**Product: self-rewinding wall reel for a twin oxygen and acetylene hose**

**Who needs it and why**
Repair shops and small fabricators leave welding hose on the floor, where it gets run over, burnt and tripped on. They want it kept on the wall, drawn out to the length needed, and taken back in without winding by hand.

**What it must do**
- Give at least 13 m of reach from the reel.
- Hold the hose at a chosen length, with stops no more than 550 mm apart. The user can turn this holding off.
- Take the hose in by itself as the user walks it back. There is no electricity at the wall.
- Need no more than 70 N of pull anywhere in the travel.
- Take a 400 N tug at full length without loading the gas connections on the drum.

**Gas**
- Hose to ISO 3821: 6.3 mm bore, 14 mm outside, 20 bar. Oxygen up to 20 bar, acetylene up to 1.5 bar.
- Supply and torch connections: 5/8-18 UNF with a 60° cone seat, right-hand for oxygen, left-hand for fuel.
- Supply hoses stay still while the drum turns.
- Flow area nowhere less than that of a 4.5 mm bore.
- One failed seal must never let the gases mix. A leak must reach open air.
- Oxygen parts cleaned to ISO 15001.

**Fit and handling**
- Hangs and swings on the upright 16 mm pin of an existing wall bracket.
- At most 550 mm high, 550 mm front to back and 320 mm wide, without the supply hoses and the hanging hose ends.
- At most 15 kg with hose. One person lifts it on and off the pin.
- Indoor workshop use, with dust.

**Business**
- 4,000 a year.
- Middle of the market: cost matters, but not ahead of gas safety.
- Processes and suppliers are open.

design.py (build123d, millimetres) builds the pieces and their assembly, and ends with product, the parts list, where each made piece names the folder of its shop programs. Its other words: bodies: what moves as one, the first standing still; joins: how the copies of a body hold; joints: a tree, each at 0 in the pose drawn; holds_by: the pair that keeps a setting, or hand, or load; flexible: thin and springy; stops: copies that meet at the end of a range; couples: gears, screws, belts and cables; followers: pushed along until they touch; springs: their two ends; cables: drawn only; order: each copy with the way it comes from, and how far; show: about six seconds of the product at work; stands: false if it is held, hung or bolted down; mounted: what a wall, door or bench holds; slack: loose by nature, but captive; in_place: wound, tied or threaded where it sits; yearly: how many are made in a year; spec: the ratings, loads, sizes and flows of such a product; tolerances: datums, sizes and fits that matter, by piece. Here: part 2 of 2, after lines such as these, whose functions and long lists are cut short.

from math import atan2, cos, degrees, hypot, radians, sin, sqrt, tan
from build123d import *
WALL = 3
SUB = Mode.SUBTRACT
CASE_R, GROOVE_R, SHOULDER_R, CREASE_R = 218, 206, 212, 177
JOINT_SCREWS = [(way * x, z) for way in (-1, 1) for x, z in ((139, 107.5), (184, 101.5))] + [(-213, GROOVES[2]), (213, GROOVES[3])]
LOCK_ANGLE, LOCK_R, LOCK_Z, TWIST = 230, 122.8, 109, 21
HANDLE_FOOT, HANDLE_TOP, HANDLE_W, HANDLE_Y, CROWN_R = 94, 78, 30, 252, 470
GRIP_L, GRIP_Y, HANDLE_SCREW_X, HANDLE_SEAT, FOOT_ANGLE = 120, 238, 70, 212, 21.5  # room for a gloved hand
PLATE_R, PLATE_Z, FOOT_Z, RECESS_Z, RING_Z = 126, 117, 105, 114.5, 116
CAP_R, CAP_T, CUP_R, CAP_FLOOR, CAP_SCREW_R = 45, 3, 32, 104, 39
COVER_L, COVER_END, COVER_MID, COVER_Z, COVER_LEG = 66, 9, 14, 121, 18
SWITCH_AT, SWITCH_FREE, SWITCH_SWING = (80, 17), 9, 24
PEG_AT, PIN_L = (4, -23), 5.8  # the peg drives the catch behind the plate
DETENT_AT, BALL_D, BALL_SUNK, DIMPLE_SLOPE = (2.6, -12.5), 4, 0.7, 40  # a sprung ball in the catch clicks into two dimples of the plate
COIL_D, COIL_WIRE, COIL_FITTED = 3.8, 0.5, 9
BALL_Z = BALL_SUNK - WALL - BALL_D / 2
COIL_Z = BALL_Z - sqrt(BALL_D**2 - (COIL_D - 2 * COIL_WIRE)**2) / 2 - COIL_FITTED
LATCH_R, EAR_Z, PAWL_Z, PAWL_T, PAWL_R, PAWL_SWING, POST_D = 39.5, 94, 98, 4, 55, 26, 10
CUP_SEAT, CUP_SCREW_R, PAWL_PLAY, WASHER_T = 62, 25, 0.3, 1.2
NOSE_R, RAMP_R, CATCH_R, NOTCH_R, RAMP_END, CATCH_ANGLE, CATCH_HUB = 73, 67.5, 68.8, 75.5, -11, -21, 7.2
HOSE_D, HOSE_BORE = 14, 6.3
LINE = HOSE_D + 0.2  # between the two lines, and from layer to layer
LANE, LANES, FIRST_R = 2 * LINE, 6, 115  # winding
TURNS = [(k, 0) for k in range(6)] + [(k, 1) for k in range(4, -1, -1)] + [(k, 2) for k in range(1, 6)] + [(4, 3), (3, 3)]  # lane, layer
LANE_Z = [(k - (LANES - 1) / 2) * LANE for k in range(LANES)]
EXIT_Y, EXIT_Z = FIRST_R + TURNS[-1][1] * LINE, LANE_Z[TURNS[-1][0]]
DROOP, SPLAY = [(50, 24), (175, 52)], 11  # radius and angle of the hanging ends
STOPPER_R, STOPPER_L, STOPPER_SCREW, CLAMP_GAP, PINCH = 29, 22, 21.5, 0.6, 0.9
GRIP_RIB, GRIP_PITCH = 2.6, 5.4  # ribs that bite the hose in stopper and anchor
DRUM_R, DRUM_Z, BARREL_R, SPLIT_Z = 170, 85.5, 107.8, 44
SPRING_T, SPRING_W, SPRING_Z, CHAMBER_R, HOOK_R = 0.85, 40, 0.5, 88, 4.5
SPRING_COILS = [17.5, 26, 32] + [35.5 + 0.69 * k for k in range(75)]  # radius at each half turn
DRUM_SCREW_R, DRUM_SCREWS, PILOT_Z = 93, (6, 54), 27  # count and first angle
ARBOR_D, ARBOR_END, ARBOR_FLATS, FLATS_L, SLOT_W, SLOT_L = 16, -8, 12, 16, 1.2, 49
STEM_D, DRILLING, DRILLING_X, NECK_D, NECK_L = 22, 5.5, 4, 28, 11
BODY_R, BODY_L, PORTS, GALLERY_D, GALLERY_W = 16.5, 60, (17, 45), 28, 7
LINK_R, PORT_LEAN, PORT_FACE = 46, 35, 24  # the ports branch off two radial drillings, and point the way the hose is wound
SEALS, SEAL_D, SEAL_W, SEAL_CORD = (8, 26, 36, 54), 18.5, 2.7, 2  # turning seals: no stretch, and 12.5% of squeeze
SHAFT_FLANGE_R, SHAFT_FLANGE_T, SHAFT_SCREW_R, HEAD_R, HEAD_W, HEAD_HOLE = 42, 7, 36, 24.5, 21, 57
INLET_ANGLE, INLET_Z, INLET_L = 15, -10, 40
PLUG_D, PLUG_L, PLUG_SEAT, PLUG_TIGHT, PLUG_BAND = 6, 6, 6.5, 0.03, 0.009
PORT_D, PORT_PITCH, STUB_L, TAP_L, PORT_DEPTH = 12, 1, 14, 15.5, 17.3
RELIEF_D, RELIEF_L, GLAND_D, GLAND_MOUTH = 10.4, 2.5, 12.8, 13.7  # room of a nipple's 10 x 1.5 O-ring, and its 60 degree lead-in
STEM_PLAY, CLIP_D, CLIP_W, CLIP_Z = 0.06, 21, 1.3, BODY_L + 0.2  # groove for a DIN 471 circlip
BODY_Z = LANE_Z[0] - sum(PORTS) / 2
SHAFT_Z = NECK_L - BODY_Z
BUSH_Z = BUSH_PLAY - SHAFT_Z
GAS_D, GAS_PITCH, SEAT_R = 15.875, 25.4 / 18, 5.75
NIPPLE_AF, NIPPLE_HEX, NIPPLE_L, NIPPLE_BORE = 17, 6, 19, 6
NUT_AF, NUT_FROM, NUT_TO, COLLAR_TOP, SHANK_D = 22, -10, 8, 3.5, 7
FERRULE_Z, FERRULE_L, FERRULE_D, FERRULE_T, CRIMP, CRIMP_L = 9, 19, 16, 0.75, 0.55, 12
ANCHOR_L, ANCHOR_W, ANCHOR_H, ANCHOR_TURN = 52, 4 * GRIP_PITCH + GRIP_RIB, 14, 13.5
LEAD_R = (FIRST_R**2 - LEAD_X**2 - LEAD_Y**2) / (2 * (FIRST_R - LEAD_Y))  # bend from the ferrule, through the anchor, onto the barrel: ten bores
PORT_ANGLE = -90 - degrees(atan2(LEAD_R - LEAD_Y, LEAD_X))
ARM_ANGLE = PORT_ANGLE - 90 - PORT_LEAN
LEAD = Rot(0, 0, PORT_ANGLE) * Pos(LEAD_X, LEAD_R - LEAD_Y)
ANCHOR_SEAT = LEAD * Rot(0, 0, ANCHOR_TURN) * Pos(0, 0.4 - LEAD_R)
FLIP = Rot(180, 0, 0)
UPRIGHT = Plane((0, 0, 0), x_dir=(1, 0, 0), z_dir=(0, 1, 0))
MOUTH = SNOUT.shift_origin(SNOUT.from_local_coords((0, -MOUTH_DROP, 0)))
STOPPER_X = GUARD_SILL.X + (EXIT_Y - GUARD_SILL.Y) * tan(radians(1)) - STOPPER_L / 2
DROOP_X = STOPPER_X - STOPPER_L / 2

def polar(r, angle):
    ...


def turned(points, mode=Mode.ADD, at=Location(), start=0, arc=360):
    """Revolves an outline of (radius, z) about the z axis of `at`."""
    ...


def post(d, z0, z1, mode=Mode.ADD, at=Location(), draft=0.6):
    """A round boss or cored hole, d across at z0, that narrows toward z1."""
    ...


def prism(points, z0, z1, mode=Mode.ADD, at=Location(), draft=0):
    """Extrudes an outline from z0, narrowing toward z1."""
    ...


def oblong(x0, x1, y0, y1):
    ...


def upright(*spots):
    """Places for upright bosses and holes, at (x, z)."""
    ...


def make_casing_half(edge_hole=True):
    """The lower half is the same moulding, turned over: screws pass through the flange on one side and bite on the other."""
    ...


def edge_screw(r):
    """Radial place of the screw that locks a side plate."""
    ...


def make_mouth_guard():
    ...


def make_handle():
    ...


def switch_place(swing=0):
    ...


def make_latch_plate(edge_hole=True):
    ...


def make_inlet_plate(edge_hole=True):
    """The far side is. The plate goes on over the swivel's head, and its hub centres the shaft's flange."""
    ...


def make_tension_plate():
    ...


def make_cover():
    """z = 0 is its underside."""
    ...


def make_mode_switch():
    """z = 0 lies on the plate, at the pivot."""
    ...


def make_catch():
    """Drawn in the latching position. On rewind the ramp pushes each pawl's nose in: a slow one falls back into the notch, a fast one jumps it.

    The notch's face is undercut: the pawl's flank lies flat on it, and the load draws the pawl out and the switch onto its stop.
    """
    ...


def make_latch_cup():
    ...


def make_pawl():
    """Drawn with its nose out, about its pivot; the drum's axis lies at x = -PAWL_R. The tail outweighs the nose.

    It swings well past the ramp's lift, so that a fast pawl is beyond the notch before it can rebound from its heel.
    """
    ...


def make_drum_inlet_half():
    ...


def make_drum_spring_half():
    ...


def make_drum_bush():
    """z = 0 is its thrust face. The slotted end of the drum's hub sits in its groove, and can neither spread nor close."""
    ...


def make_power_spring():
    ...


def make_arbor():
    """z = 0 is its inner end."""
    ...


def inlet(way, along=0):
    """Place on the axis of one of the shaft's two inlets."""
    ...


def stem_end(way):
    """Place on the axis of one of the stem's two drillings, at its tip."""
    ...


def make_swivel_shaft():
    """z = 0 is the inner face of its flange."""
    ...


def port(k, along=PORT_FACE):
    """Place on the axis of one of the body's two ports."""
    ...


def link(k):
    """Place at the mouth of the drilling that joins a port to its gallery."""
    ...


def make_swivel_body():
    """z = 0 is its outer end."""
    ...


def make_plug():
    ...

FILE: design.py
def hexagon(af, z0, z1):
    """Hexagon bar with its corners turned off at both ends."""
    with BuildPart() as p:
        with BuildSketch(Plane.XY.offset(z0)):
            RegularPolygon(af / 2, 6, major_radius=False)
        extrude(amount=z1 - z0)
        r, rise = af / 2 - 0.2, 2.4 * tan(radians(30))
        turned([(0, z0), (r, z0), (r + 2.4, z0 + rise), (r + 2.4, z1 - rise), (r, z1), (0, z1)], Mode.INTERSECT)
    return p.part


def seat_z(r):
    """Height on the 60 degree cone, from the nipple's end."""
    return (r - SEAT_R) / tan(radians(30))

def make_nipple():
    """z = 0 lies on the port's face."""
    stub, gas = PORT_D / 2, GAS_D / 2
    with BuildPart() as p:
        add(hexagon(NIPPLE_AF, 0, NIPPLE_HEX))
        turned([(0, -STUB_L), (stub - 0.7, -STUB_L), (stub, 0.7 - STUB_L), (stub, -RELIEF_L), (RELIEF_D / 2, -RELIEF_L), (RELIEF_D / 2, 0), (0, 0)])
        turned([(0, NIPPLE_HEX), (gas - 1, NIPPLE_HEX), (gas - 1, NIPPLE_HEX + 2.5), (gas, NIPPLE_HEX + 2.5), (gas, NIPPLE_L - 1), (gas - 1, NIPPLE_L), (0, NIPPLE_L)])
        turned([(0, -STUB_L), (NIPPLE_BORE / 2, -STUB_L), (NIPPLE_BORE / 2, NIPPLE_L + seat_z(NIPPLE_BORE / 2)), (SEAT_R, NIPPLE_L), (0, NIPPLE_L)], SUB)
    return p.part


def tail_outline():
    """Nose, collar, neck and barbs; z = 0 is the end of the nipple on which it seats."""
    end, r = FERRULE_Z + FERRULE_L - 1, SHANK_D / 2
    barbs = [point for z in (end - 12, end - 8, end - 4) for point in ((r, z - 0.5), (r + 0.4, z), (r + 0.4, z + 0.5))]
    return [(3.6, seat_z(3.6)), (6.8, seat_z(6.8)), (6.8, COLLAR_TOP), (4.9, COLLAR_TOP), (4.9, FERRULE_Z), (r + 0.5, FERRULE_Z), (r, FERRULE_Z + 1), *barbs, (r - 0.3, end)]


def make_hose_tail():
    outline = tail_outline()
    with BuildPart() as p:
        turned([(2.5, outline[0][1]), *outline, (2.5, outline[-1][1])])
    return p.part


def make_hose_nut(notched=False):
    with BuildPart() as p:
        add(hexagon(NUT_AF, NUT_FROM, NUT_TO))
        gas = GAS_D / 2
        turned([(0, NUT_FROM), (gas, NUT_FROM), (gas, COLLAR_TOP - 3), (gas + 0.2, COLLAR_TOP - 3), (gas + 0.2, COLLAR_TOP), (5, COLLAR_TOP), (5, NUT_TO), (0, NUT_TO)], SUB)
        if notched:  # the mark of a left-hand thread
            turned(oblong(NUT_AF / 2 + 0.5, NUT_AF, -1.5, -0.5), SUB)
    return p.part


def make_ferrule(crimp=CRIMP):
    """Crimped over all three barbs; the wall thickens where it is drawn in."""
    a, b = (FERRULE_L - CRIMP_L) / 2, (FERRULE_L + CRIMP_L) / 2
    outside = [(FERRULE_D / 2 - sunk, z) for sunk, z in ((0, 0), (0, a - 1), (crimp, a), (crimp, b), (0, b + 1), (0, FERRULE_L))]
    with BuildPart() as p:
        turned(outside + [(sqrt(r**2 - FERRULE_T * (FERRULE_D - FERRULE_T)), z) for r, z in reversed(outside)])
    return p.part


def stopper_body(inset=0):
    with BuildPart() as body:
        Cylinder(STOPPER_R - inset, STOPPER_L, arc_size=180, align=(Align.CENTER, Align.MIN, Align.CENTER))
        z, lean = STOPPER_L / 2 - inset, 2 * STOPPER_R * tan(radians(1))
        prism([(0, -z), (2 * STOPPER_R, lean - z), (2 * STOPPER_R, z - lean), (0, z)], -50, 50, Mode.INTERSECT, Plane.YZ.location)
        fillet([e for e in body.edges() if e.center().Y > 5 and abs(e.center().Z) > 5], 3.5 - inset * 0.8)
    return body.part


def make_stopper_half():
    """The hoses run along z; the other half is this one turned about z."""
    face = CLAMP_GAP / 2
    with BuildPart() as p:
        add(stopper_body())
        with BuildPart(mode=Mode.PRIVATE) as room:
            add(stopper_body(WALL))
            post(12, STOPPER_R, 0, SUB, UPRIGHT.location * Pos(STOPPER_SCREW, 0))
            post(8.5, STOPPER_R, 0, SUB, UPRIGHT.location * Pos(-STOPPER_SCREW, 0))
            with upright((0, -GRIP_PITCH / 2), (0, GRIP_PITCH / 2)):
                prism(oblong(-STOPPER_SCREW, STOPPER_SCREW, -GRIP_RIB / 2, GRIP_RIB / 2), STOPPER_R, 0, SUB, draft=0.6)
        add(room.part, mode=SUB)
        split(bisect_by=UPRIGHT.offset(face))
        for x in (-LINE / 2, LINE / 2):
            post(HOSE_D - 2 * PINCH, -STOPPER_L, STOPPER_L, SUB, Pos(x, 0), draft=0)
        post(7.6, STOPPER_R, face + WALL, SUB, UPRIGHT.location * Pos(STOPPER_SCREW, 0))
        post(3.9, 0, face + WALL + 1, SUB, UPRIGHT.location * Pos(STOPPER_SCREW, 0), draft=0)
        post(3, 0, 14.5, SUB, UPRIGHT.location * Pos(-STOPPER_SCREW, 0))
    return p.part


def anchor_grooves(mode):
    """The beds of both hoses, flared at their ends."""
    r, x = HOSE_D / 2 - PINCH, ANCHOR_W / 2
    for way in (1, -1):
        turned([(0, -x - 1), (r + 2, -x - 1), (r, 1 - x), (r, x - 1), (r + 2, x + 1), (0, x + 1)], mode, Pos(0, 0, way * (PORTS[1] - PORTS[0]) / 2) * Rot(0, 90, 0))


def make_anchor_half():
    """The hoses run along x, across five ribs."""
    slot = GRIP_PITCH - GRIP_RIB
    with BuildPart() as p:
        prism(oblong(-ANCHOR_W / 2, ANCHOR_W / 2, -ANCHOR_L / 2, ANCHOR_L / 2), CLAMP_GAP / 2, ANCHOR_H, at=UPRIGHT.location, draft=0.6)
        with upright(*[(k * GRIP_PITCH, 0) for k in (-1.5, -0.5, 0.5, 1.5)]):
            prism(oblong(-slot / 2, slot / 2, 2.6 - ANCHOR_L / 2, ANCHOR_L / 2 - 2.6), 0, ANCHOR_H - WALL, SUB, draft=0.6)
        post(10, ANCHOR_H - 1, CLAMP_GAP / 2, at=UPRIGHT.location)
        anchor_grooves(SUB)
        post(4.7, 0, ANCHOR_H + 1, SUB, UPRIGHT.location)
    return p.part


def hose(path):
    with BuildPart() as p:
        with BuildSketch(Plane(path @ 0, z_dir=path % 0)):
            Circle(HOSE_D / 2)
            Circle(HOSE_BORE / 2, mode=SUB)
        sweep(path=path)
    return p.part


def bend_join(start, along, end, toward):
    """Where two arcs meet that lead from one place and heading to another."""
    chord, k = end - start, 2 * (1 - along.dot(toward))
    ahead = chord.dot(along + toward)
    return (start + end + (along - toward) * (sqrt(ahead**2 + k * chord.dot(chord)) - ahead) / k) / 2


def wound_path(k):
    """Line k from the swivel to where it leaves the coil. It changes lane on the front half of each turn, and layer on the rear half."""
    side = (k - 0.5) * LINE
    z0, z1 = BODY_Z + PORTS[k], LANE_Z[0] + side
    ferrule, anchor, closed_up, barrel = [LEAD * Rot(0, 0, angle) * Pos(0, -LEAD_R, z) for angle, z in ((0, z0), (2 * ANCHOR_TURN, z0), (-PORT_ANGLE - 20, z1), (-PORT_ANGLE, z1))]
    with BuildLine() as path:
        leg = Line((ferrule * Pos(-FERRULE_L - 1, 0)).position, ferrule.position)
        for point in (anchor.position, bend_join(anchor.position, anchor.x_axis.direction, closed_up.position, closed_up.x_axis.direction), closed_up.position, barrel.position):
            leg = TangentArc(leg @ 1, point, tangent=leg % 1)
        for (lane, layer), following in zip(TURNS, TURNS[1:] + [None]):
            r = FIRST_R + LINE * (following[1] if following else layer)
            leg = TangentArc(leg @ 1, (0, r, LANE_Z[lane] + side), tangent=(1, 0, 0))
            if following:
                leg = TangentArc(leg @ 1, (0, -r, LANE_Z[following[0]] + side), tangent=(-1, 0, 0))
    return path.wire()


def free_path():
    """One line from the coil through the stopper to its hanging end."""
    with BuildLine() as path:
        leg = Line((0, 0), (DROOP_X, 0))
        for r, angle in DROOP:
            leg = JernArc(leg @ 1, leg % 1, r, angle)
        Line(leg @ 1, leg @ 1 + (leg % 1) * FERRULE_L)
    return path.wire()


def make_screw(d, length, head_d, head_h, point):
    """Pan head with a cross recess; z = 0 is under the head."""
    with BuildPart() as p:
        turned([(0, -length), (d / 2 - point[0], -length), (d / 2, point[1] - length), (d / 2, 0), (head_d / 2, 0), (head_d / 2, head_h), (0, head_h)])
        fillet(p.edges().group_by(Axis.Z)[-1], head_h / 2)
        for angle in (0, 90):
            prism([(-d / 2, head_h), (d / 2, head_h), (d / 6, head_h / 3), (-d / 6, head_h / 3)], -d / 10, d / 10, SUB, Rot(0, 0, angle) * Plane.XZ.location)
    return p.part


def make_tapping_screw(d, length):
    return make_screw(d, length, 1.9 * d, 0.83 * d, (0.4 * d, 0.8 * d))


def make_washer():
    with BuildPart() as p:
        turned(oblong(2.65, 7.5, 0, WASHER_T))
    return p.part


def make_detent_ball():
    with BuildPart() as p:
        Sphere(BALL_D / 2)
    return p.part


def make_detent_spring():
    with BuildPart() as p:
        turned(oblong(COIL_D / 2 - COIL_WIRE, COIL_D / 2, 0, COIL_FITTED))
    return p.part


def make_lock_nut():
    with BuildPart() as p:
        add(hexagon(7, 0, 3.2))
        post(6.6, 3.2, 5, draft=10)
        post(4, 0, 5, SUB, draft=0)
    return p.part


def make_o_ring(bore=SEAL_D, cord=SEAL_CORD):
    with BuildPart() as p:
        Torus((bore + cord) / 2, cord / 2)
    return p.part


def make_circlip():
    with BuildPart() as p:
        with BuildSketch():
            with Locations((-0.6, 0)):
                Circle(12.7)
            with Locations((12.5, 3), (12.5, -3)):
                Circle(2.2)
                Circle(1, mode=SUB)
            Circle(10.5, mode=SUB)
            Rectangle(20, 1.8, align=(Align.MIN, Align.CENTER), mode=SUB)
        extrude(amount=1.2)
    return p.part


REEL = Pos(0, 0, CASE_R) * Plane.YZ.location
SHAFT = REEL * FLIP * Pos(0, 0, SHAFT_Z) * Rot(0, 0, 90)
BODY = REEL * Rot(0, 0, ARM_ANGLE) * Pos(0, 0, BODY_Z)
ANCHOR = REEL * ANCHOR_SEAT * Pos(0, 0, BODY_Z + sum(PORTS) / 2)
SWITCH = REEL * switch_place()
CATCH = SWITCH * switch_place(SWITCH_SWING).inverse()
DETENT = SWITCH * Pos(*DETENT_AT)
PAWLS = [REEL * Rot(0, 0, angle) * Pos(PAWL_R, 0, PAWL_Z) for angle in (90, 270)]
STOPPER = REEL * Pos(STOPPER_X, EXIT_Y, EXIT_Z) * Rot(0, 90, 0)
FREE_ENDS = [REEL * Pos(0, EXIT_Y, EXIT_Z + way * LINE / 2) * Rot(-way * SPLAY, 0, 0) for way in (-1, 1)]
HOSE_TIP = Plane(free_path() @ 1, x_dir=(0, 0, 1), z_dir=-(free_path() % 1)).location * Pos(0, 0, -FERRULE_Z)
NIPPLES = [SHAFT * inlet(1, INLET_L), BODY * port(0), SHAFT * inlet(-1, INLET_L), BODY * port(1)]
SEATS = [BODY * port(k, PORT_FACE + NIPPLE_L) for k in (0, 1)] + [at * HOSE_TIP for at in FREE_ENDS]
PLUGS = [SHAFT * stem_end(1), SHAFT * stem_end(-1), BODY * link(0), BODY * link(1)]
FLANGE_SCREWS = [SHAFT * Pos(0, y, SHAFT_FLANGE_T + WALL) for y in (-SHAFT_SCREW_R, SHAFT_SCREW_R)]

if __name__ == "__main__":
    casing, pawl, stopper, anchor = make_casing_half(), make_pawl(), make_stopper_half(), make_anchor_half()
    nipple, tail, ferrule, plug, o_ring = make_nipple(), make_hose_tail(), make_ferrule(), make_plug(), make_o_ring()
    oxygen_nut, fuel_nut = make_hose_nut(), make_hose_nut(notched=True)
    hose_end, washer = hose(free_path()), make_washer()
    small, medium, cap_screw = make_tapping_screw(2.9, 13), make_tapping_screw(3.5, 16), make_tapping_screw(3.5, 13)
    short, long, handle_screw = make_tapping_screw(4.2, 9.5), make_tapping_screw(4.2, 16), make_tapping_screw(4.8, 19)
    flange_screw = make_screw(5, 12, 9.5, 3.7, (0.6, 0.6))
    assembly = Compound(children=[
        REEL * casing,  # Casing half-1
        REEL * FLIP * casing,  # Casing half-2

        *[REEL * half * UPRIGHT.location * Pos(x, -z, WALL) * small for half in (Location(), FLIP) for x, z in JOINT_SCREWS],  # Casing screw
        REEL * MOUTH.location * make_mouth_guard(),  # Mouth guard-1
        REEL * make_handle(),  # Handle-1
        *[REEL * UPRIGHT.location * Pos(x, 0, HANDLE_SEAT + WALL) * handle_screw for x in (-HANDLE_SCREW_X, HANDLE_SCREW_X)],  # Handle screw
        REEL * make_latch_plate(),  # Latch plate-1
        REEL * FLIP * make_inlet_plate(),  # Inlet plate-1
        *[REEL * side * edge_screw(PLATE_R + 0.5) * small for side in (Location(), FLIP)],  # Edge screw
        REEL * make_tension_plate(),  # Tension plate-1
        REEL * Pos(0, 0, COVER_Z) * make_cover(),  # Cover-1
        *[REEL * Pos(0, y, RING_Z + CAP_T) * cap_screw for y in (-CAP_SCREW_R, CAP_SCREW_R)],  # Tension screw

        REEL * Pos(0, 0, CAP_FLOOR + WALL) * make_screw(6, 16, 12, 4.6, (0.6, 0.6)),  # Centre screw-1
        SWITCH * make_mode_switch(),  # Mode switch-1
        DETENT * Pos(0, 0, BALL_Z) * make_detent_ball(),  # Detent ball-1
        DETENT * Pos(0, 0, COIL_Z) * make_detent_spring(),  # Detent spring-1
        CATCH * make_catch(),  # Catch-1
        SWITCH * Pos(0, 0, -PIN_L - WALL) * FLIP * make_tapping_screw(4.2, 13),  # Switch screw-1
        REEL * make_drum_inlet_half(),  # Drum inlet half-1
        REEL * make_drum_spring_half(),  # Drum spring half-1
        *[REEL * Pos(0, 0, SPLIT_Z + WALL) * at * long for at in PolarLocations(DRUM_SCREW_R, *DRUM_SCREWS)],  # Drum screw
        REEL * Pos(0, 0, SPRING_Z) * make_power_spring(),  # Power spring-1
        REEL * Pos(0, 0, ARBOR_END) * make_arbor(),  # Arbor-1
        REEL * Rot(0, 0, 90) * make_latch_cup(),  # Latch cup-1
        *[REEL * Pos(0, 0, CUP_SEAT + WALL) * at * long for at in PolarLocations(CUP_SCREW_R, 4, 45)],  # Drum screw
        PAWLS[0] * pawl,  # Pawl-1
        PAWLS[1] * Rot(0, 0, -PAWL_SWING) * pawl,  # Pawl-2
        *[at * Pos(0, 0, PAWL_T + PAWL_PLAY) * washer for at in PAWLS],  # Washer
        *[at * Pos(0, 0, PAWL_T + PAWL_PLAY + WASHER_T) * short for at in PAWLS],  # Pivot screw
        SHAFT * make_swivel_shaft(),  # Swivel shaft-1
        REEL * Pos(0, 0, BUSH_Z) * make_drum_bush(),  # Drum bush-1
        *[at * Pos(0, 0, PLUG_L - PLUG_SEAT) * FLIP * plug for at in PLUGS],  # Plug
        *[SHAFT * Pos(0, 0, -NECK_L - z) * o_ring for z in SEALS],  # O-ring
        *[at * washer for at in FLANGE_SCREWS],  # Washer
        *[at * Pos(0, 0, WASHER_T) * flange_screw for at in FLANGE_SCREWS],  # Flange screw
        BODY * make_swivel_body(),  # Swivel body-1
        BODY * Pos(0, 0, CLIP_Z + 0.05) * make_circlip(),  # Circlip-1
        *[at * nipple for at in NIPPLES[:2]],  # Oxygen nipple
        *[at * nipple for at in NIPPLES[2:]],  # Fuel nipple
        *[at * Pos(0, 0, 0.9 - RELIEF_L) * make_o_ring(10, 1.5) for at in NIPPLES],  # Port O-ring
        *[at * tail for at in SEATS],  # Hose tail
        *[at * Pos(0, 0, FERRULE_Z) * ferrule for at in SEATS],  # Ferrule
        *[at * oxygen_nut for at in SEATS[0::2]],  # Oxygen nut
        *[at * fuel_nut for at in SEATS[1::2]],  # Fuel nut
        REEL * hose(wound_path(0)),  # Oxygen hose-1
        REEL * hose(wound_path(1)),  # Fuel hose-1
        FREE_ENDS[0] * hose_end,  # Oxygen hose end-1
        FREE_ENDS[1] * hose_end,  # Fuel hose end-1
        *[ANCHOR * Rot(turn, 0, 0) * anchor for turn in (0, 180)],  # Anchor half
        ANCHOR * UPRIGHT.location * Pos(0, 0, ANCHOR_H) * make_screw(4, 35, 8, 3.1, (0.45, 0.5)),  # Anchor screw-1
        ANCHOR * FLIP * UPRIGHT.location * Pos(0, 0, ANCHOR_H) * make_lock_nut(),  # Anchor nut-1
        *[STOPPER * Rot(0, 0, turn) * stopper for turn in (0, 180)],  # Stopper half
        *[STOPPER * Rot(0, 0, turn) * UPRIGHT.location * Pos(STOPPER_SCREW, 0, CLAMP_GAP / 2 + WALL) * medium for turn in (0, 180)],  # Stopper screw
    ])


def spot(place, x=0, y=0, z=0):
    return list((place * Pos(x, y, z)).position)


def heading(place, z=1):
    return list(place.z_axis.direction * z)


def copies(name, *numbers):
    return [f"{name}-{n}" for n in numbers]


def made(folder, material, finish, **more):
    return {"folder": folder, "material": material, "finish": finish, **more}


def thread(male, d, pitch, z0, z1, at=Location(), **more):
    return {"male": male, "d": d, "pitch": pitch, "from": spot(at, z=z0), "to": spot(at, z=z1), **more}


def screwed(name, place):
    return {"put": [name], "from": heading(place), "travel": 25}


def in_drum(name, place, travel):
    """Goes in through the drum's open side, and then along its place's z axis."""
    return {"put": [name], "path": [heading(place, travel), [-80, 0, 0]]}


def twisted(name, side):
    return {"put": [name], "turn": {"at": spot(REEL), "axis": [side, 0, 0], "angle": -TWIST}, "from": [side, 0, 0], "travel": 90}


def port_threads(oxygen, fuel):
    return [thread(False, PORT_D, PORT_PITCH, -RELIEF_L, -TAP_L, at, left=at is fuel) for at in (oxygen, fuel)]


def nipple_threads(left):
    return [thread(True, PORT_D, PORT_PITCH, -STUB_L, -RELIEF_L, left=left), thread(True, GAS_D, GAS_PITCH, NIPPLE_HEX + 2.5, NIPPLE_L, left=left)]


RIGHT, LEFT, UP, DOWN, FRONT = [1, 0, 0], [-1, 0, 0], [0, 0, 1], [0, 0, -1], [0, -1, 0]
WHITE, BLACK, NYLON, ACETAL, BRASS = "#e8e8e4 plastic", "black plastic", "PA6-GF30", "acetal (POM)", "brass C360"
OXYGEN = {"bought": "ISO 3821 twin welding hose 6.3 x 14, 20 bar, oxygen line", "material": "rubber EPDM", "finish": "#2458b0 rubber", "tube": HOSE_D}
FUEL = {"bought": "ISO 3821 twin welding hose 6.3 x 14, 20 bar, acetylene line", "material": "rubber EPDM", "finish": "#c0281e rubber", "tube": HOSE_D}
TRAVEL_TURNS = len(TURNS) - 0.5  # until the hose's opening in the barrel comes to the top
FEED = (sum(radians(FIRST_R + layer * LINE) for lane, layer in TURNS) - radians(FIRST_R) / 2) / TRAVEL_TURNS  # mm of hose a degree: the mean of four layers
HOSES = ["Oxygen hose-1", "Fuel hose-1", "Oxygen hose end-1", "Fuel hose end-1"]
NUTS = ["Oxygen nut-1", "Fuel nut-1", "Oxygen nut-2", "Fuel nut-2"]
SWIVEL = ["Swivel shaft-1"] * 2 + ["Swivel body-1"] * 2

product = {
    "name": "Spring-rewind twin hose reel for oxygen and acetylene",
    "yearly": 4000,
    "pieces": {
        "Casing half": made("casing_half", "PP", WHITE),
        "Mouth guard": made("mouth_guard", ACETAL, "grey plastic"),
        "Handle": made("handle", "PP", BLACK),
        "Latch plate": made("latch_plate", "PP", WHITE),
        "Inlet plate": made("inlet_plate", "PP", WHITE),
        "Tension plate": made("tension_plate", NYLON, BLACK),
        "Cover": made("cover", ACETAL, BLACK),
        "Mode switch": made("mode_switch", ACETAL, BLACK),
        "Catch": made("catch", NYLON, BLACK),
        "Drum inlet half": made("drum_inlet_half", "PP", BLACK),
        "Drum spring half": made("drum_spring_half", "PP", BLACK),
        "Drum bush": made("drum_bush", ACETAL, WHITE),
        "Detent spring": made("detent_spring", "stainless steel 304", "stainless steel"),
        "Latch cup": made("latch_cup", NYLON, BLACK),
        "Pawl": made("pawl", ACETAL, WHITE),
        "Stopper half": made("stopper_half", NYLON, BLACK),
        "Anchor half": made("anchor_half", NYLON, BLACK),
        "Arbor": made("arbor", "free-cutting steel 11SMnPb30", "zinc steel"),
        "Swivel shaft": made("swivel_shaft", "brass CW617N", "brass", threads=port_threads(inlet(1, INLET_L), inlet(-1, INLET_L))),
        "Swivel body": made("swivel_body", "brass CW617N", "brass", threads=port_threads(port(0), port(1))),
        "Plug": made("plug", BRASS, "brass"),
        "Oxygen nipple": made("oxygen_nipple", BRASS, "brass", threads=nipple_threads(False)),
        "Fuel nipple": made("fuel_nipple", BRASS, "brass", threads=nipple_threads(True)),
        "Oxygen nut": made("oxygen_nut", BRASS, "brass", threads=[thread(False, GAS_D, GAS_PITCH, NUT_FROM, COLLAR_TOP - 3)]),
        "Fuel nut": made("fuel_nut", BRASS, "brass", threads=[thread(False, GAS_D, GAS_PITCH, NUT_FROM, COLLAR_TOP - 3, left=True)]),
        "Hose tail": made("hose_tail", BRASS, "brass"),
        "Ferrule": made("ferrule", "brass C260", "brass", set=True),
        "Oxygen hose": OXYGEN, "Oxygen hose end": OXYGEN, "Fuel hose": FUEL, "Fuel hose end": FUEL,
        "Power spring": {"bought": "spiral power spring 0.85 x 40 x 14.5 m, 4.1 to 7.3 Nm over 17.5 working turns", "material": "spring steel", "finish": "blackened steel"},
        "O-ring": {"bought": "ORING 18.5x2", "material": "rubber EPDM"},
        "Port O-ring": {"bought": "ORING 10x1.5", "material": "rubber EPDM"},
        "Circlip": {"bought": "DIN 471 circlip 22 x 1.2", "material": "stainless spring steel 301", "finish": "stainless steel", "flexible": True},
        "Washer": {"bought": "DIN 9021 washer 5.3 x 15 x 1.2", "material": "mild steel S235", "finish": "zinc steel"},
        "Detent ball": {"bought": "BALL 4", "material": "stainless steel 420", "finish": "stainless steel"},
        "Casing screw": {"bought": "TAPPING 2.9x13"},
        "Edge screw": {"bought": "TAPPING 2.9x13"},
        "Tension screw": {"bought": "TAPPING 3.5x13"},
        "Stopper screw": {"bought": "TAPPING 3.5x16"},
        "Pivot screw": {"bought": "TAPPING 4.2x9.5"},
        "Switch screw": {"bought": "TAPPING 4.2x13"},
        "Drum screw": {"bought": "TAPPING 4.2x16"},
        "Handle screw": {"bought": "TAPPING 4.8x19"},
        "Centre screw": {"bought": "ISO7045 M6x16"},
        "Flange screw": {"bought": "ISO7045 M5x12"},
        "Anchor screw": {"bought": "ISO7045 M4x35"},
        "Anchor nut": {"bought": "ISO10511 M4"},
    },
    "bodies": {
        "frame": ["Casing half-1"],
        "drum": ["Drum inlet half-1", "Drum spring half-1", *copies("Drum screw", *range(1, 11)), "Latch cup-1", *copies("Washer", 1, 2), *copies("Pivot screw", 1, 2),
                 "Drum bush-1", "Swivel body-1", *copies("Plug", 3, 4), "Oxygen nipple-2", "Fuel nipple-2", *copies("Port O-ring", 2, 4), *copies("Hose tail", 1, 2), *copies("Ferrule", 1, 2), *NUTS[:2], *HOSES[:2],
                 *copies("Anchor half", 1, 2), "Anchor screw-1", "Anchor nut-1"],
        "oxygen nut": [NUTS[2]],
        "fuel nut": [NUTS[3]],
        "hose end": [*HOSES[2:], *copies("Hose tail", 3, 4), *copies("Ferrule", 3, 4), *copies("Stopper half", 1, 2), *copies("Stopper screw", 1, 2)],
        "switch": ["Mode switch-1", "Catch-1", "Switch screw-1", "Detent spring-1"],
        "ball": ["Detent ball-1"],
        "upper pawl": ["Pawl-1"],
        "lower pawl": ["Pawl-2"],
    },
    "joins": [
        ["Mouth guard-1", "Casing half-1", "snap"],
        ["Cover-1", "Tension plate-1", "snap"],
        ["Circlip-1", "Swivel shaft-1", "snap"],
        *[[f"Plug-{k + 1}", host, "press"] for k, host in enumerate(SWIVEL)],
        # A thread locker approved for oxygen keeps the nipples in when a hose is undone; the hose nuts go on dry
        *[[nipple, host, "glue"] for nipple, host in zip(("Oxygen nipple-1", "Fuel nipple-1", "Oxygen nipple-2", "Fuel nipple-2"), SWIVEL)],
        *[[screw, host, "glue"] for screw, host in (("Flange screw-1", "Swivel shaft-1"), ("Flange screw-2", "Swivel shaft-1"), ("Centre screw-1", "Arbor-1"))],  # dry locking patch
        *[[f"{part}-{k + 1}", line, "crimp"] for k, line in enumerate(HOSES) for part in ("Ferrule", "Hose tail")],
        *[[half, line, "clamp"] for half in copies("Anchor half", 1, 2) for line in HOSES[:2]],
        *[[half, line, "clamp"] for half in copies("Stopper half", 1, 2) for line in HOSES[2:]],
    ],
    "joints": [
        {"name": "pull", "type": "slide", "on": "frame", "moves": "hose end", "at": spot(STOPPER), "axis": FRONT, "range": [0, round(360 * TRAVEL_TURNS * FEED)], "slack": True},
        {"name": "drum", "type": "hinge", "on": "frame", "moves": "drum", "at": spot(REEL), "axis": RIGHT},
        {"name": "mode", "type": "hinge", "on": "frame", "moves": "switch", "at": spot(SWITCH), "axis": LEFT, "range": [0, SWITCH_SWING], "holds_by": ["Detent ball-1", "Latch plate-1"]},
        {"name": "detent", "type": "slide", "on": "switch", "moves": "ball", "at": spot(DETENT, z=BALL_Z), "axis": LEFT, "range": [0, BALL_SUNK]},
        {"name": "upper pawl", "type": "hinge", "on": "drum", "moves": "upper pawl", "at": spot(PAWLS[0]), "axis": RIGHT, "range": [-PAWL_SWING, 0]},
        {"name": "lower pawl", "type": "hinge", "on": "drum", "moves": "lower pawl", "at": spot(PAWLS[1]), "axis": RIGHT, "range": [0, PAWL_SWING]},
        *[{"name": nut, "type": "hinge", "on": "hose end", "moves": nut, "at": spot(at), "axis": heading(at)} for nut, at in zip(("oxygen nut", "fuel nut"), SEATS[2:])],
    ],
    "stops": [
        {"joint": "pull", "at": 0, "between": ["Stopper half-2", "Mouth guard-1"]},
        *[{"joint": "mode", "at": end, "between": ["Mode switch-1", "Latch plate-1"]} for end in (0, SWITCH_SWING)],
    ],
    "couples": [{"follows": "drum", "drive": "pull", "ratio": 1 / FEED, "cable": True}],
    # A pawl's weight holds its nose out over the top and at the catch, and in at the bottom
    "followers": [{"joint": name, "between": [copy, "Catch-1"], "toward": 1} for name, copy in (("upper pawl", "Pawl-1"), ("lower pawl", "Pawl-2"))]
                 + [{"joint": "detent", "between": ["Detent ball-1", "Latch plate-1"], "toward": -1}],
    "springs": [{"copy": "Power spring-1", "from": ["frame", spot(REEL, 1 - ARBOR_D / 2, 0, SPRING_W / 2)], "to": ["drum", spot(REEL, -8, -SPRING_COILS[-1] - 2 * HOOK_R, SPRING_W / 2)]},
                {"copy": "Detent spring-1", "from": ["switch", spot(DETENT, z=COIL_Z)], "to": ["ball", spot(DETENT, z=COIL_Z + COIL_FITTED)]}],
    "cables": [{"d": HOSE_D, "finish": line["finish"], "through": [[body, spot(at, x), FRONT] for body, x in (("drum", 2), ("frame", 0), ("hose end", -2))]} for line, at in zip((OXYGEN, FUEL), FREE_ENDS)],
    "order": [
        *[{"group": name, "steps": [{"put": [nipple]}, screwed(f"Port O-ring-{k + 1}", NIPPLES[k] * FLIP)]}
          for k, (name, nipple) in enumerate((f"{gas} {end}".lower(), f"{gas} nipple-{n}") for gas in ("Oxygen", "Fuel") for n, end in ((1, "inlet"), (2, "outlet")))],
        {"group": "body", "steps": [
            {"put": ["Swivel body-1"]},
            screwed("Plug-3", PLUGS[2]), screwed("Plug-4", PLUGS[3]), screwed("@oxygen outlet", NIPPLES[1]), screwed("@fuel outlet", NIPPLES[3])]},
        {"group": "swivel", "steps": [
            {"put": ["Swivel shaft-1"]},
            {"put": copies("Plug", 1, 2), "from": RIGHT, "travel": 15},
            screwed("@oxygen inlet", NIPPLES[0]), screwed("@fuel inlet", NIPPLES[2]),
            *[{"put": [name], "from": RIGHT, "travel": 100} for name in ("Drum bush-1", *copies("O-ring", 1, 2, 3, 4), "@body", "Circlip-1")]]},
        {"group": "drum", "steps": [
            {"put": ["Drum inlet half-1"]},
            *[{"put": put, "from": RIGHT, "travel": 130} for put in (
                ["Power spring-1"], ["Arbor-1"], ["Drum spring half-1"], copies("Drum screw", *range(1, 7)), ["Latch cup-1"], copies("Drum screw", *range(7, 11)),
                copies("Pawl", 1, 2), copies("Washer", 1, 2), copies("Pivot screw", 1, 2))],
            # On the bench, with the drum's side open, each line is led in through the barrel, crimped and tested for leaks; then the anchor goes on
            {"put": ["@swivel"], "from": LEFT, "travel": 110},
            *[step for k in (1, 0) for step in (in_drum(f"Hose tail-{k + 1}", SEATS[k], 16), in_drum(NUTS[k], SEATS[k], 39), in_drum(f"Ferrule-{k + 1}", SEATS[k], 20), {"put": [HOSES[k]], "in_place": "wound"})],
            *[in_drum(name, ANCHOR * UPRIGHT.location, travel) for name, travel in (("Anchor half-2", -8), ("Anchor half-1", 8), ("Anchor screw-1", 38), ("Anchor nut-1", -9))]]},
        {"group": "catch", "steps": [{"put": ["Catch-1"]}, screwed("Detent spring-1", DETENT), screwed("Detent ball-1", DETENT)]},
        {"group": "latch side", "steps": [
            {"put": ["Latch plate-1"]},
            {"put": ["Mode switch-1"], "from": RIGHT, "travel": 30},
            *[{"put": [name], "from": LEFT, "travel": 30} for name in ("@catch", "Switch screw-1")]]},
        {"put": ["Casing half-2"]},
        {"put": ["@drum"], "from": UP, "travel": 250},
        {"put": ["Casing half-1"], "from": UP, "travel": 250},
        {"put": copies("Casing screw", *range(1, 7)), "from": UP, "travel": 15},
        {"put": copies("Casing screw", *range(7, 13)), "from": DOWN, "travel": 15},
        screwed("Mouth guard-1", REEL * MOUTH.location),
        twisted("Inlet plate-1", -1), screwed("Edge screw-2", REEL * FLIP * edge_screw(0)),
        *[{"put": copies(name, *numbers), "from": LEFT, "travel": 20} for name, numbers in (("Washer", (3, 4)), ("Flange screw", (1, 2)))],
        twisted("@latch side", 1), screwed("Edge screw-1", REEL * edge_screw(0)),
        # The free ends get their fittings with the inner ones, and the stopper once they are through the mouth
        {"group": "hose end", "steps": [
            {"put": ["Stopper half-2"]},
            *[{"put": [name], "from": UP, "travel": 40} for name in (*HOSES[2:], "Stopper half-1", "Stopper screw-1")],
            {"put": ["Stopper screw-2"], "from": DOWN, "travel": 25},
            *[{"put": [name], "from": heading(SEATS[k], -1), "travel": 40} for k in (2, 3) for name in (f"Ferrule-{k + 1}", NUTS[k], f"Hose tail-{k + 1}")]]},
        {"put": ["@hose end"], "from": FRONT, "travel": 220},
        # The tension plate winds the hose in, and gets six turns more, before its two screws go in
        *[{"put": put, "from": RIGHT, "travel": 40} for put in (["Tension plate-1"], ["Centre screw-1"], copies("Tension screw", 1, 2), ["Cover-1"])],
        {"put": ["Handle-1"], "from": UP, "travel": 50},
        {"put": copies("Handle screw", 1, 2), "from": UP, "travel": 60},
    ],
    "show": [
        {"move": {"mode": SWITCH_SWING}, "seconds": 0.6},
        {"move": {"pull": 350}, "seconds": 1.8},
        {"move": {"pull": 216}, "seconds": 1},
        {"move": {"pull": 380}, "seconds": 0.8},
        {"move": {"mode": 0}, "seconds": 0.6},
        {"move": {"pull": 0}, "seconds": 1.4},
    ],
    "stands": False,
    "mounted": copies("Casing half", 1, 2),  # both lugs swing on the pin of a wall bracket
    "tolerances": {"Plug": {"features": [{"at": [(PLUG_D + PLUG_TIGHT) / 2, 0, PLUG_L / 2], "size": [-PLUG_BAND, 0], "ra": 0.8}]}},  # tight in any H7 seat, like s6

    "spec": {
        "size": [None, None, CASE_R + HANDLE_Y],
        "grams": 13400,
        "mates": [[copy, "5/8-18 UNF"] for copy in ("Oxygen nipple-1", "Fuel nipple-1", *NUTS[2:])],
        "loads": [{"on": "Handle-1", "newtons": 131, "way": UP, "at": spot(REEL, y=GRIP_Y)},
                  {"on": "Catch-1", "newtons": 145, "way": DOWN, "at": spot(CATCH, *polar(CATCH_R + 2, CATCH_ANGLE), PAWL_Z + PAWL_T / 2)},
                  *[{"on": half, "newtons": 200, "way": list(ANCHOR.x_axis.direction), "at": spot(ANCHOR)} for half in copies("Anchor half", 1, 2)],  # a tug at full length
                  *[{"in": copy, "bar": 20} for copy in ("Swivel shaft-1", "Swivel body-1")]],
        "flows": [{"of": gas, "bar": bar, "in": spot(start, z=NIPPLE_HEX), "out": spot(end, z=COLLAR_TOP), "bore": 5}
                  for gas, bar, start, end in (("oxygen", 20, NIPPLES[0], SEATS[2]), ("acetylene", 1.5, NIPPLES[2], SEATS[3]))],
    },
}
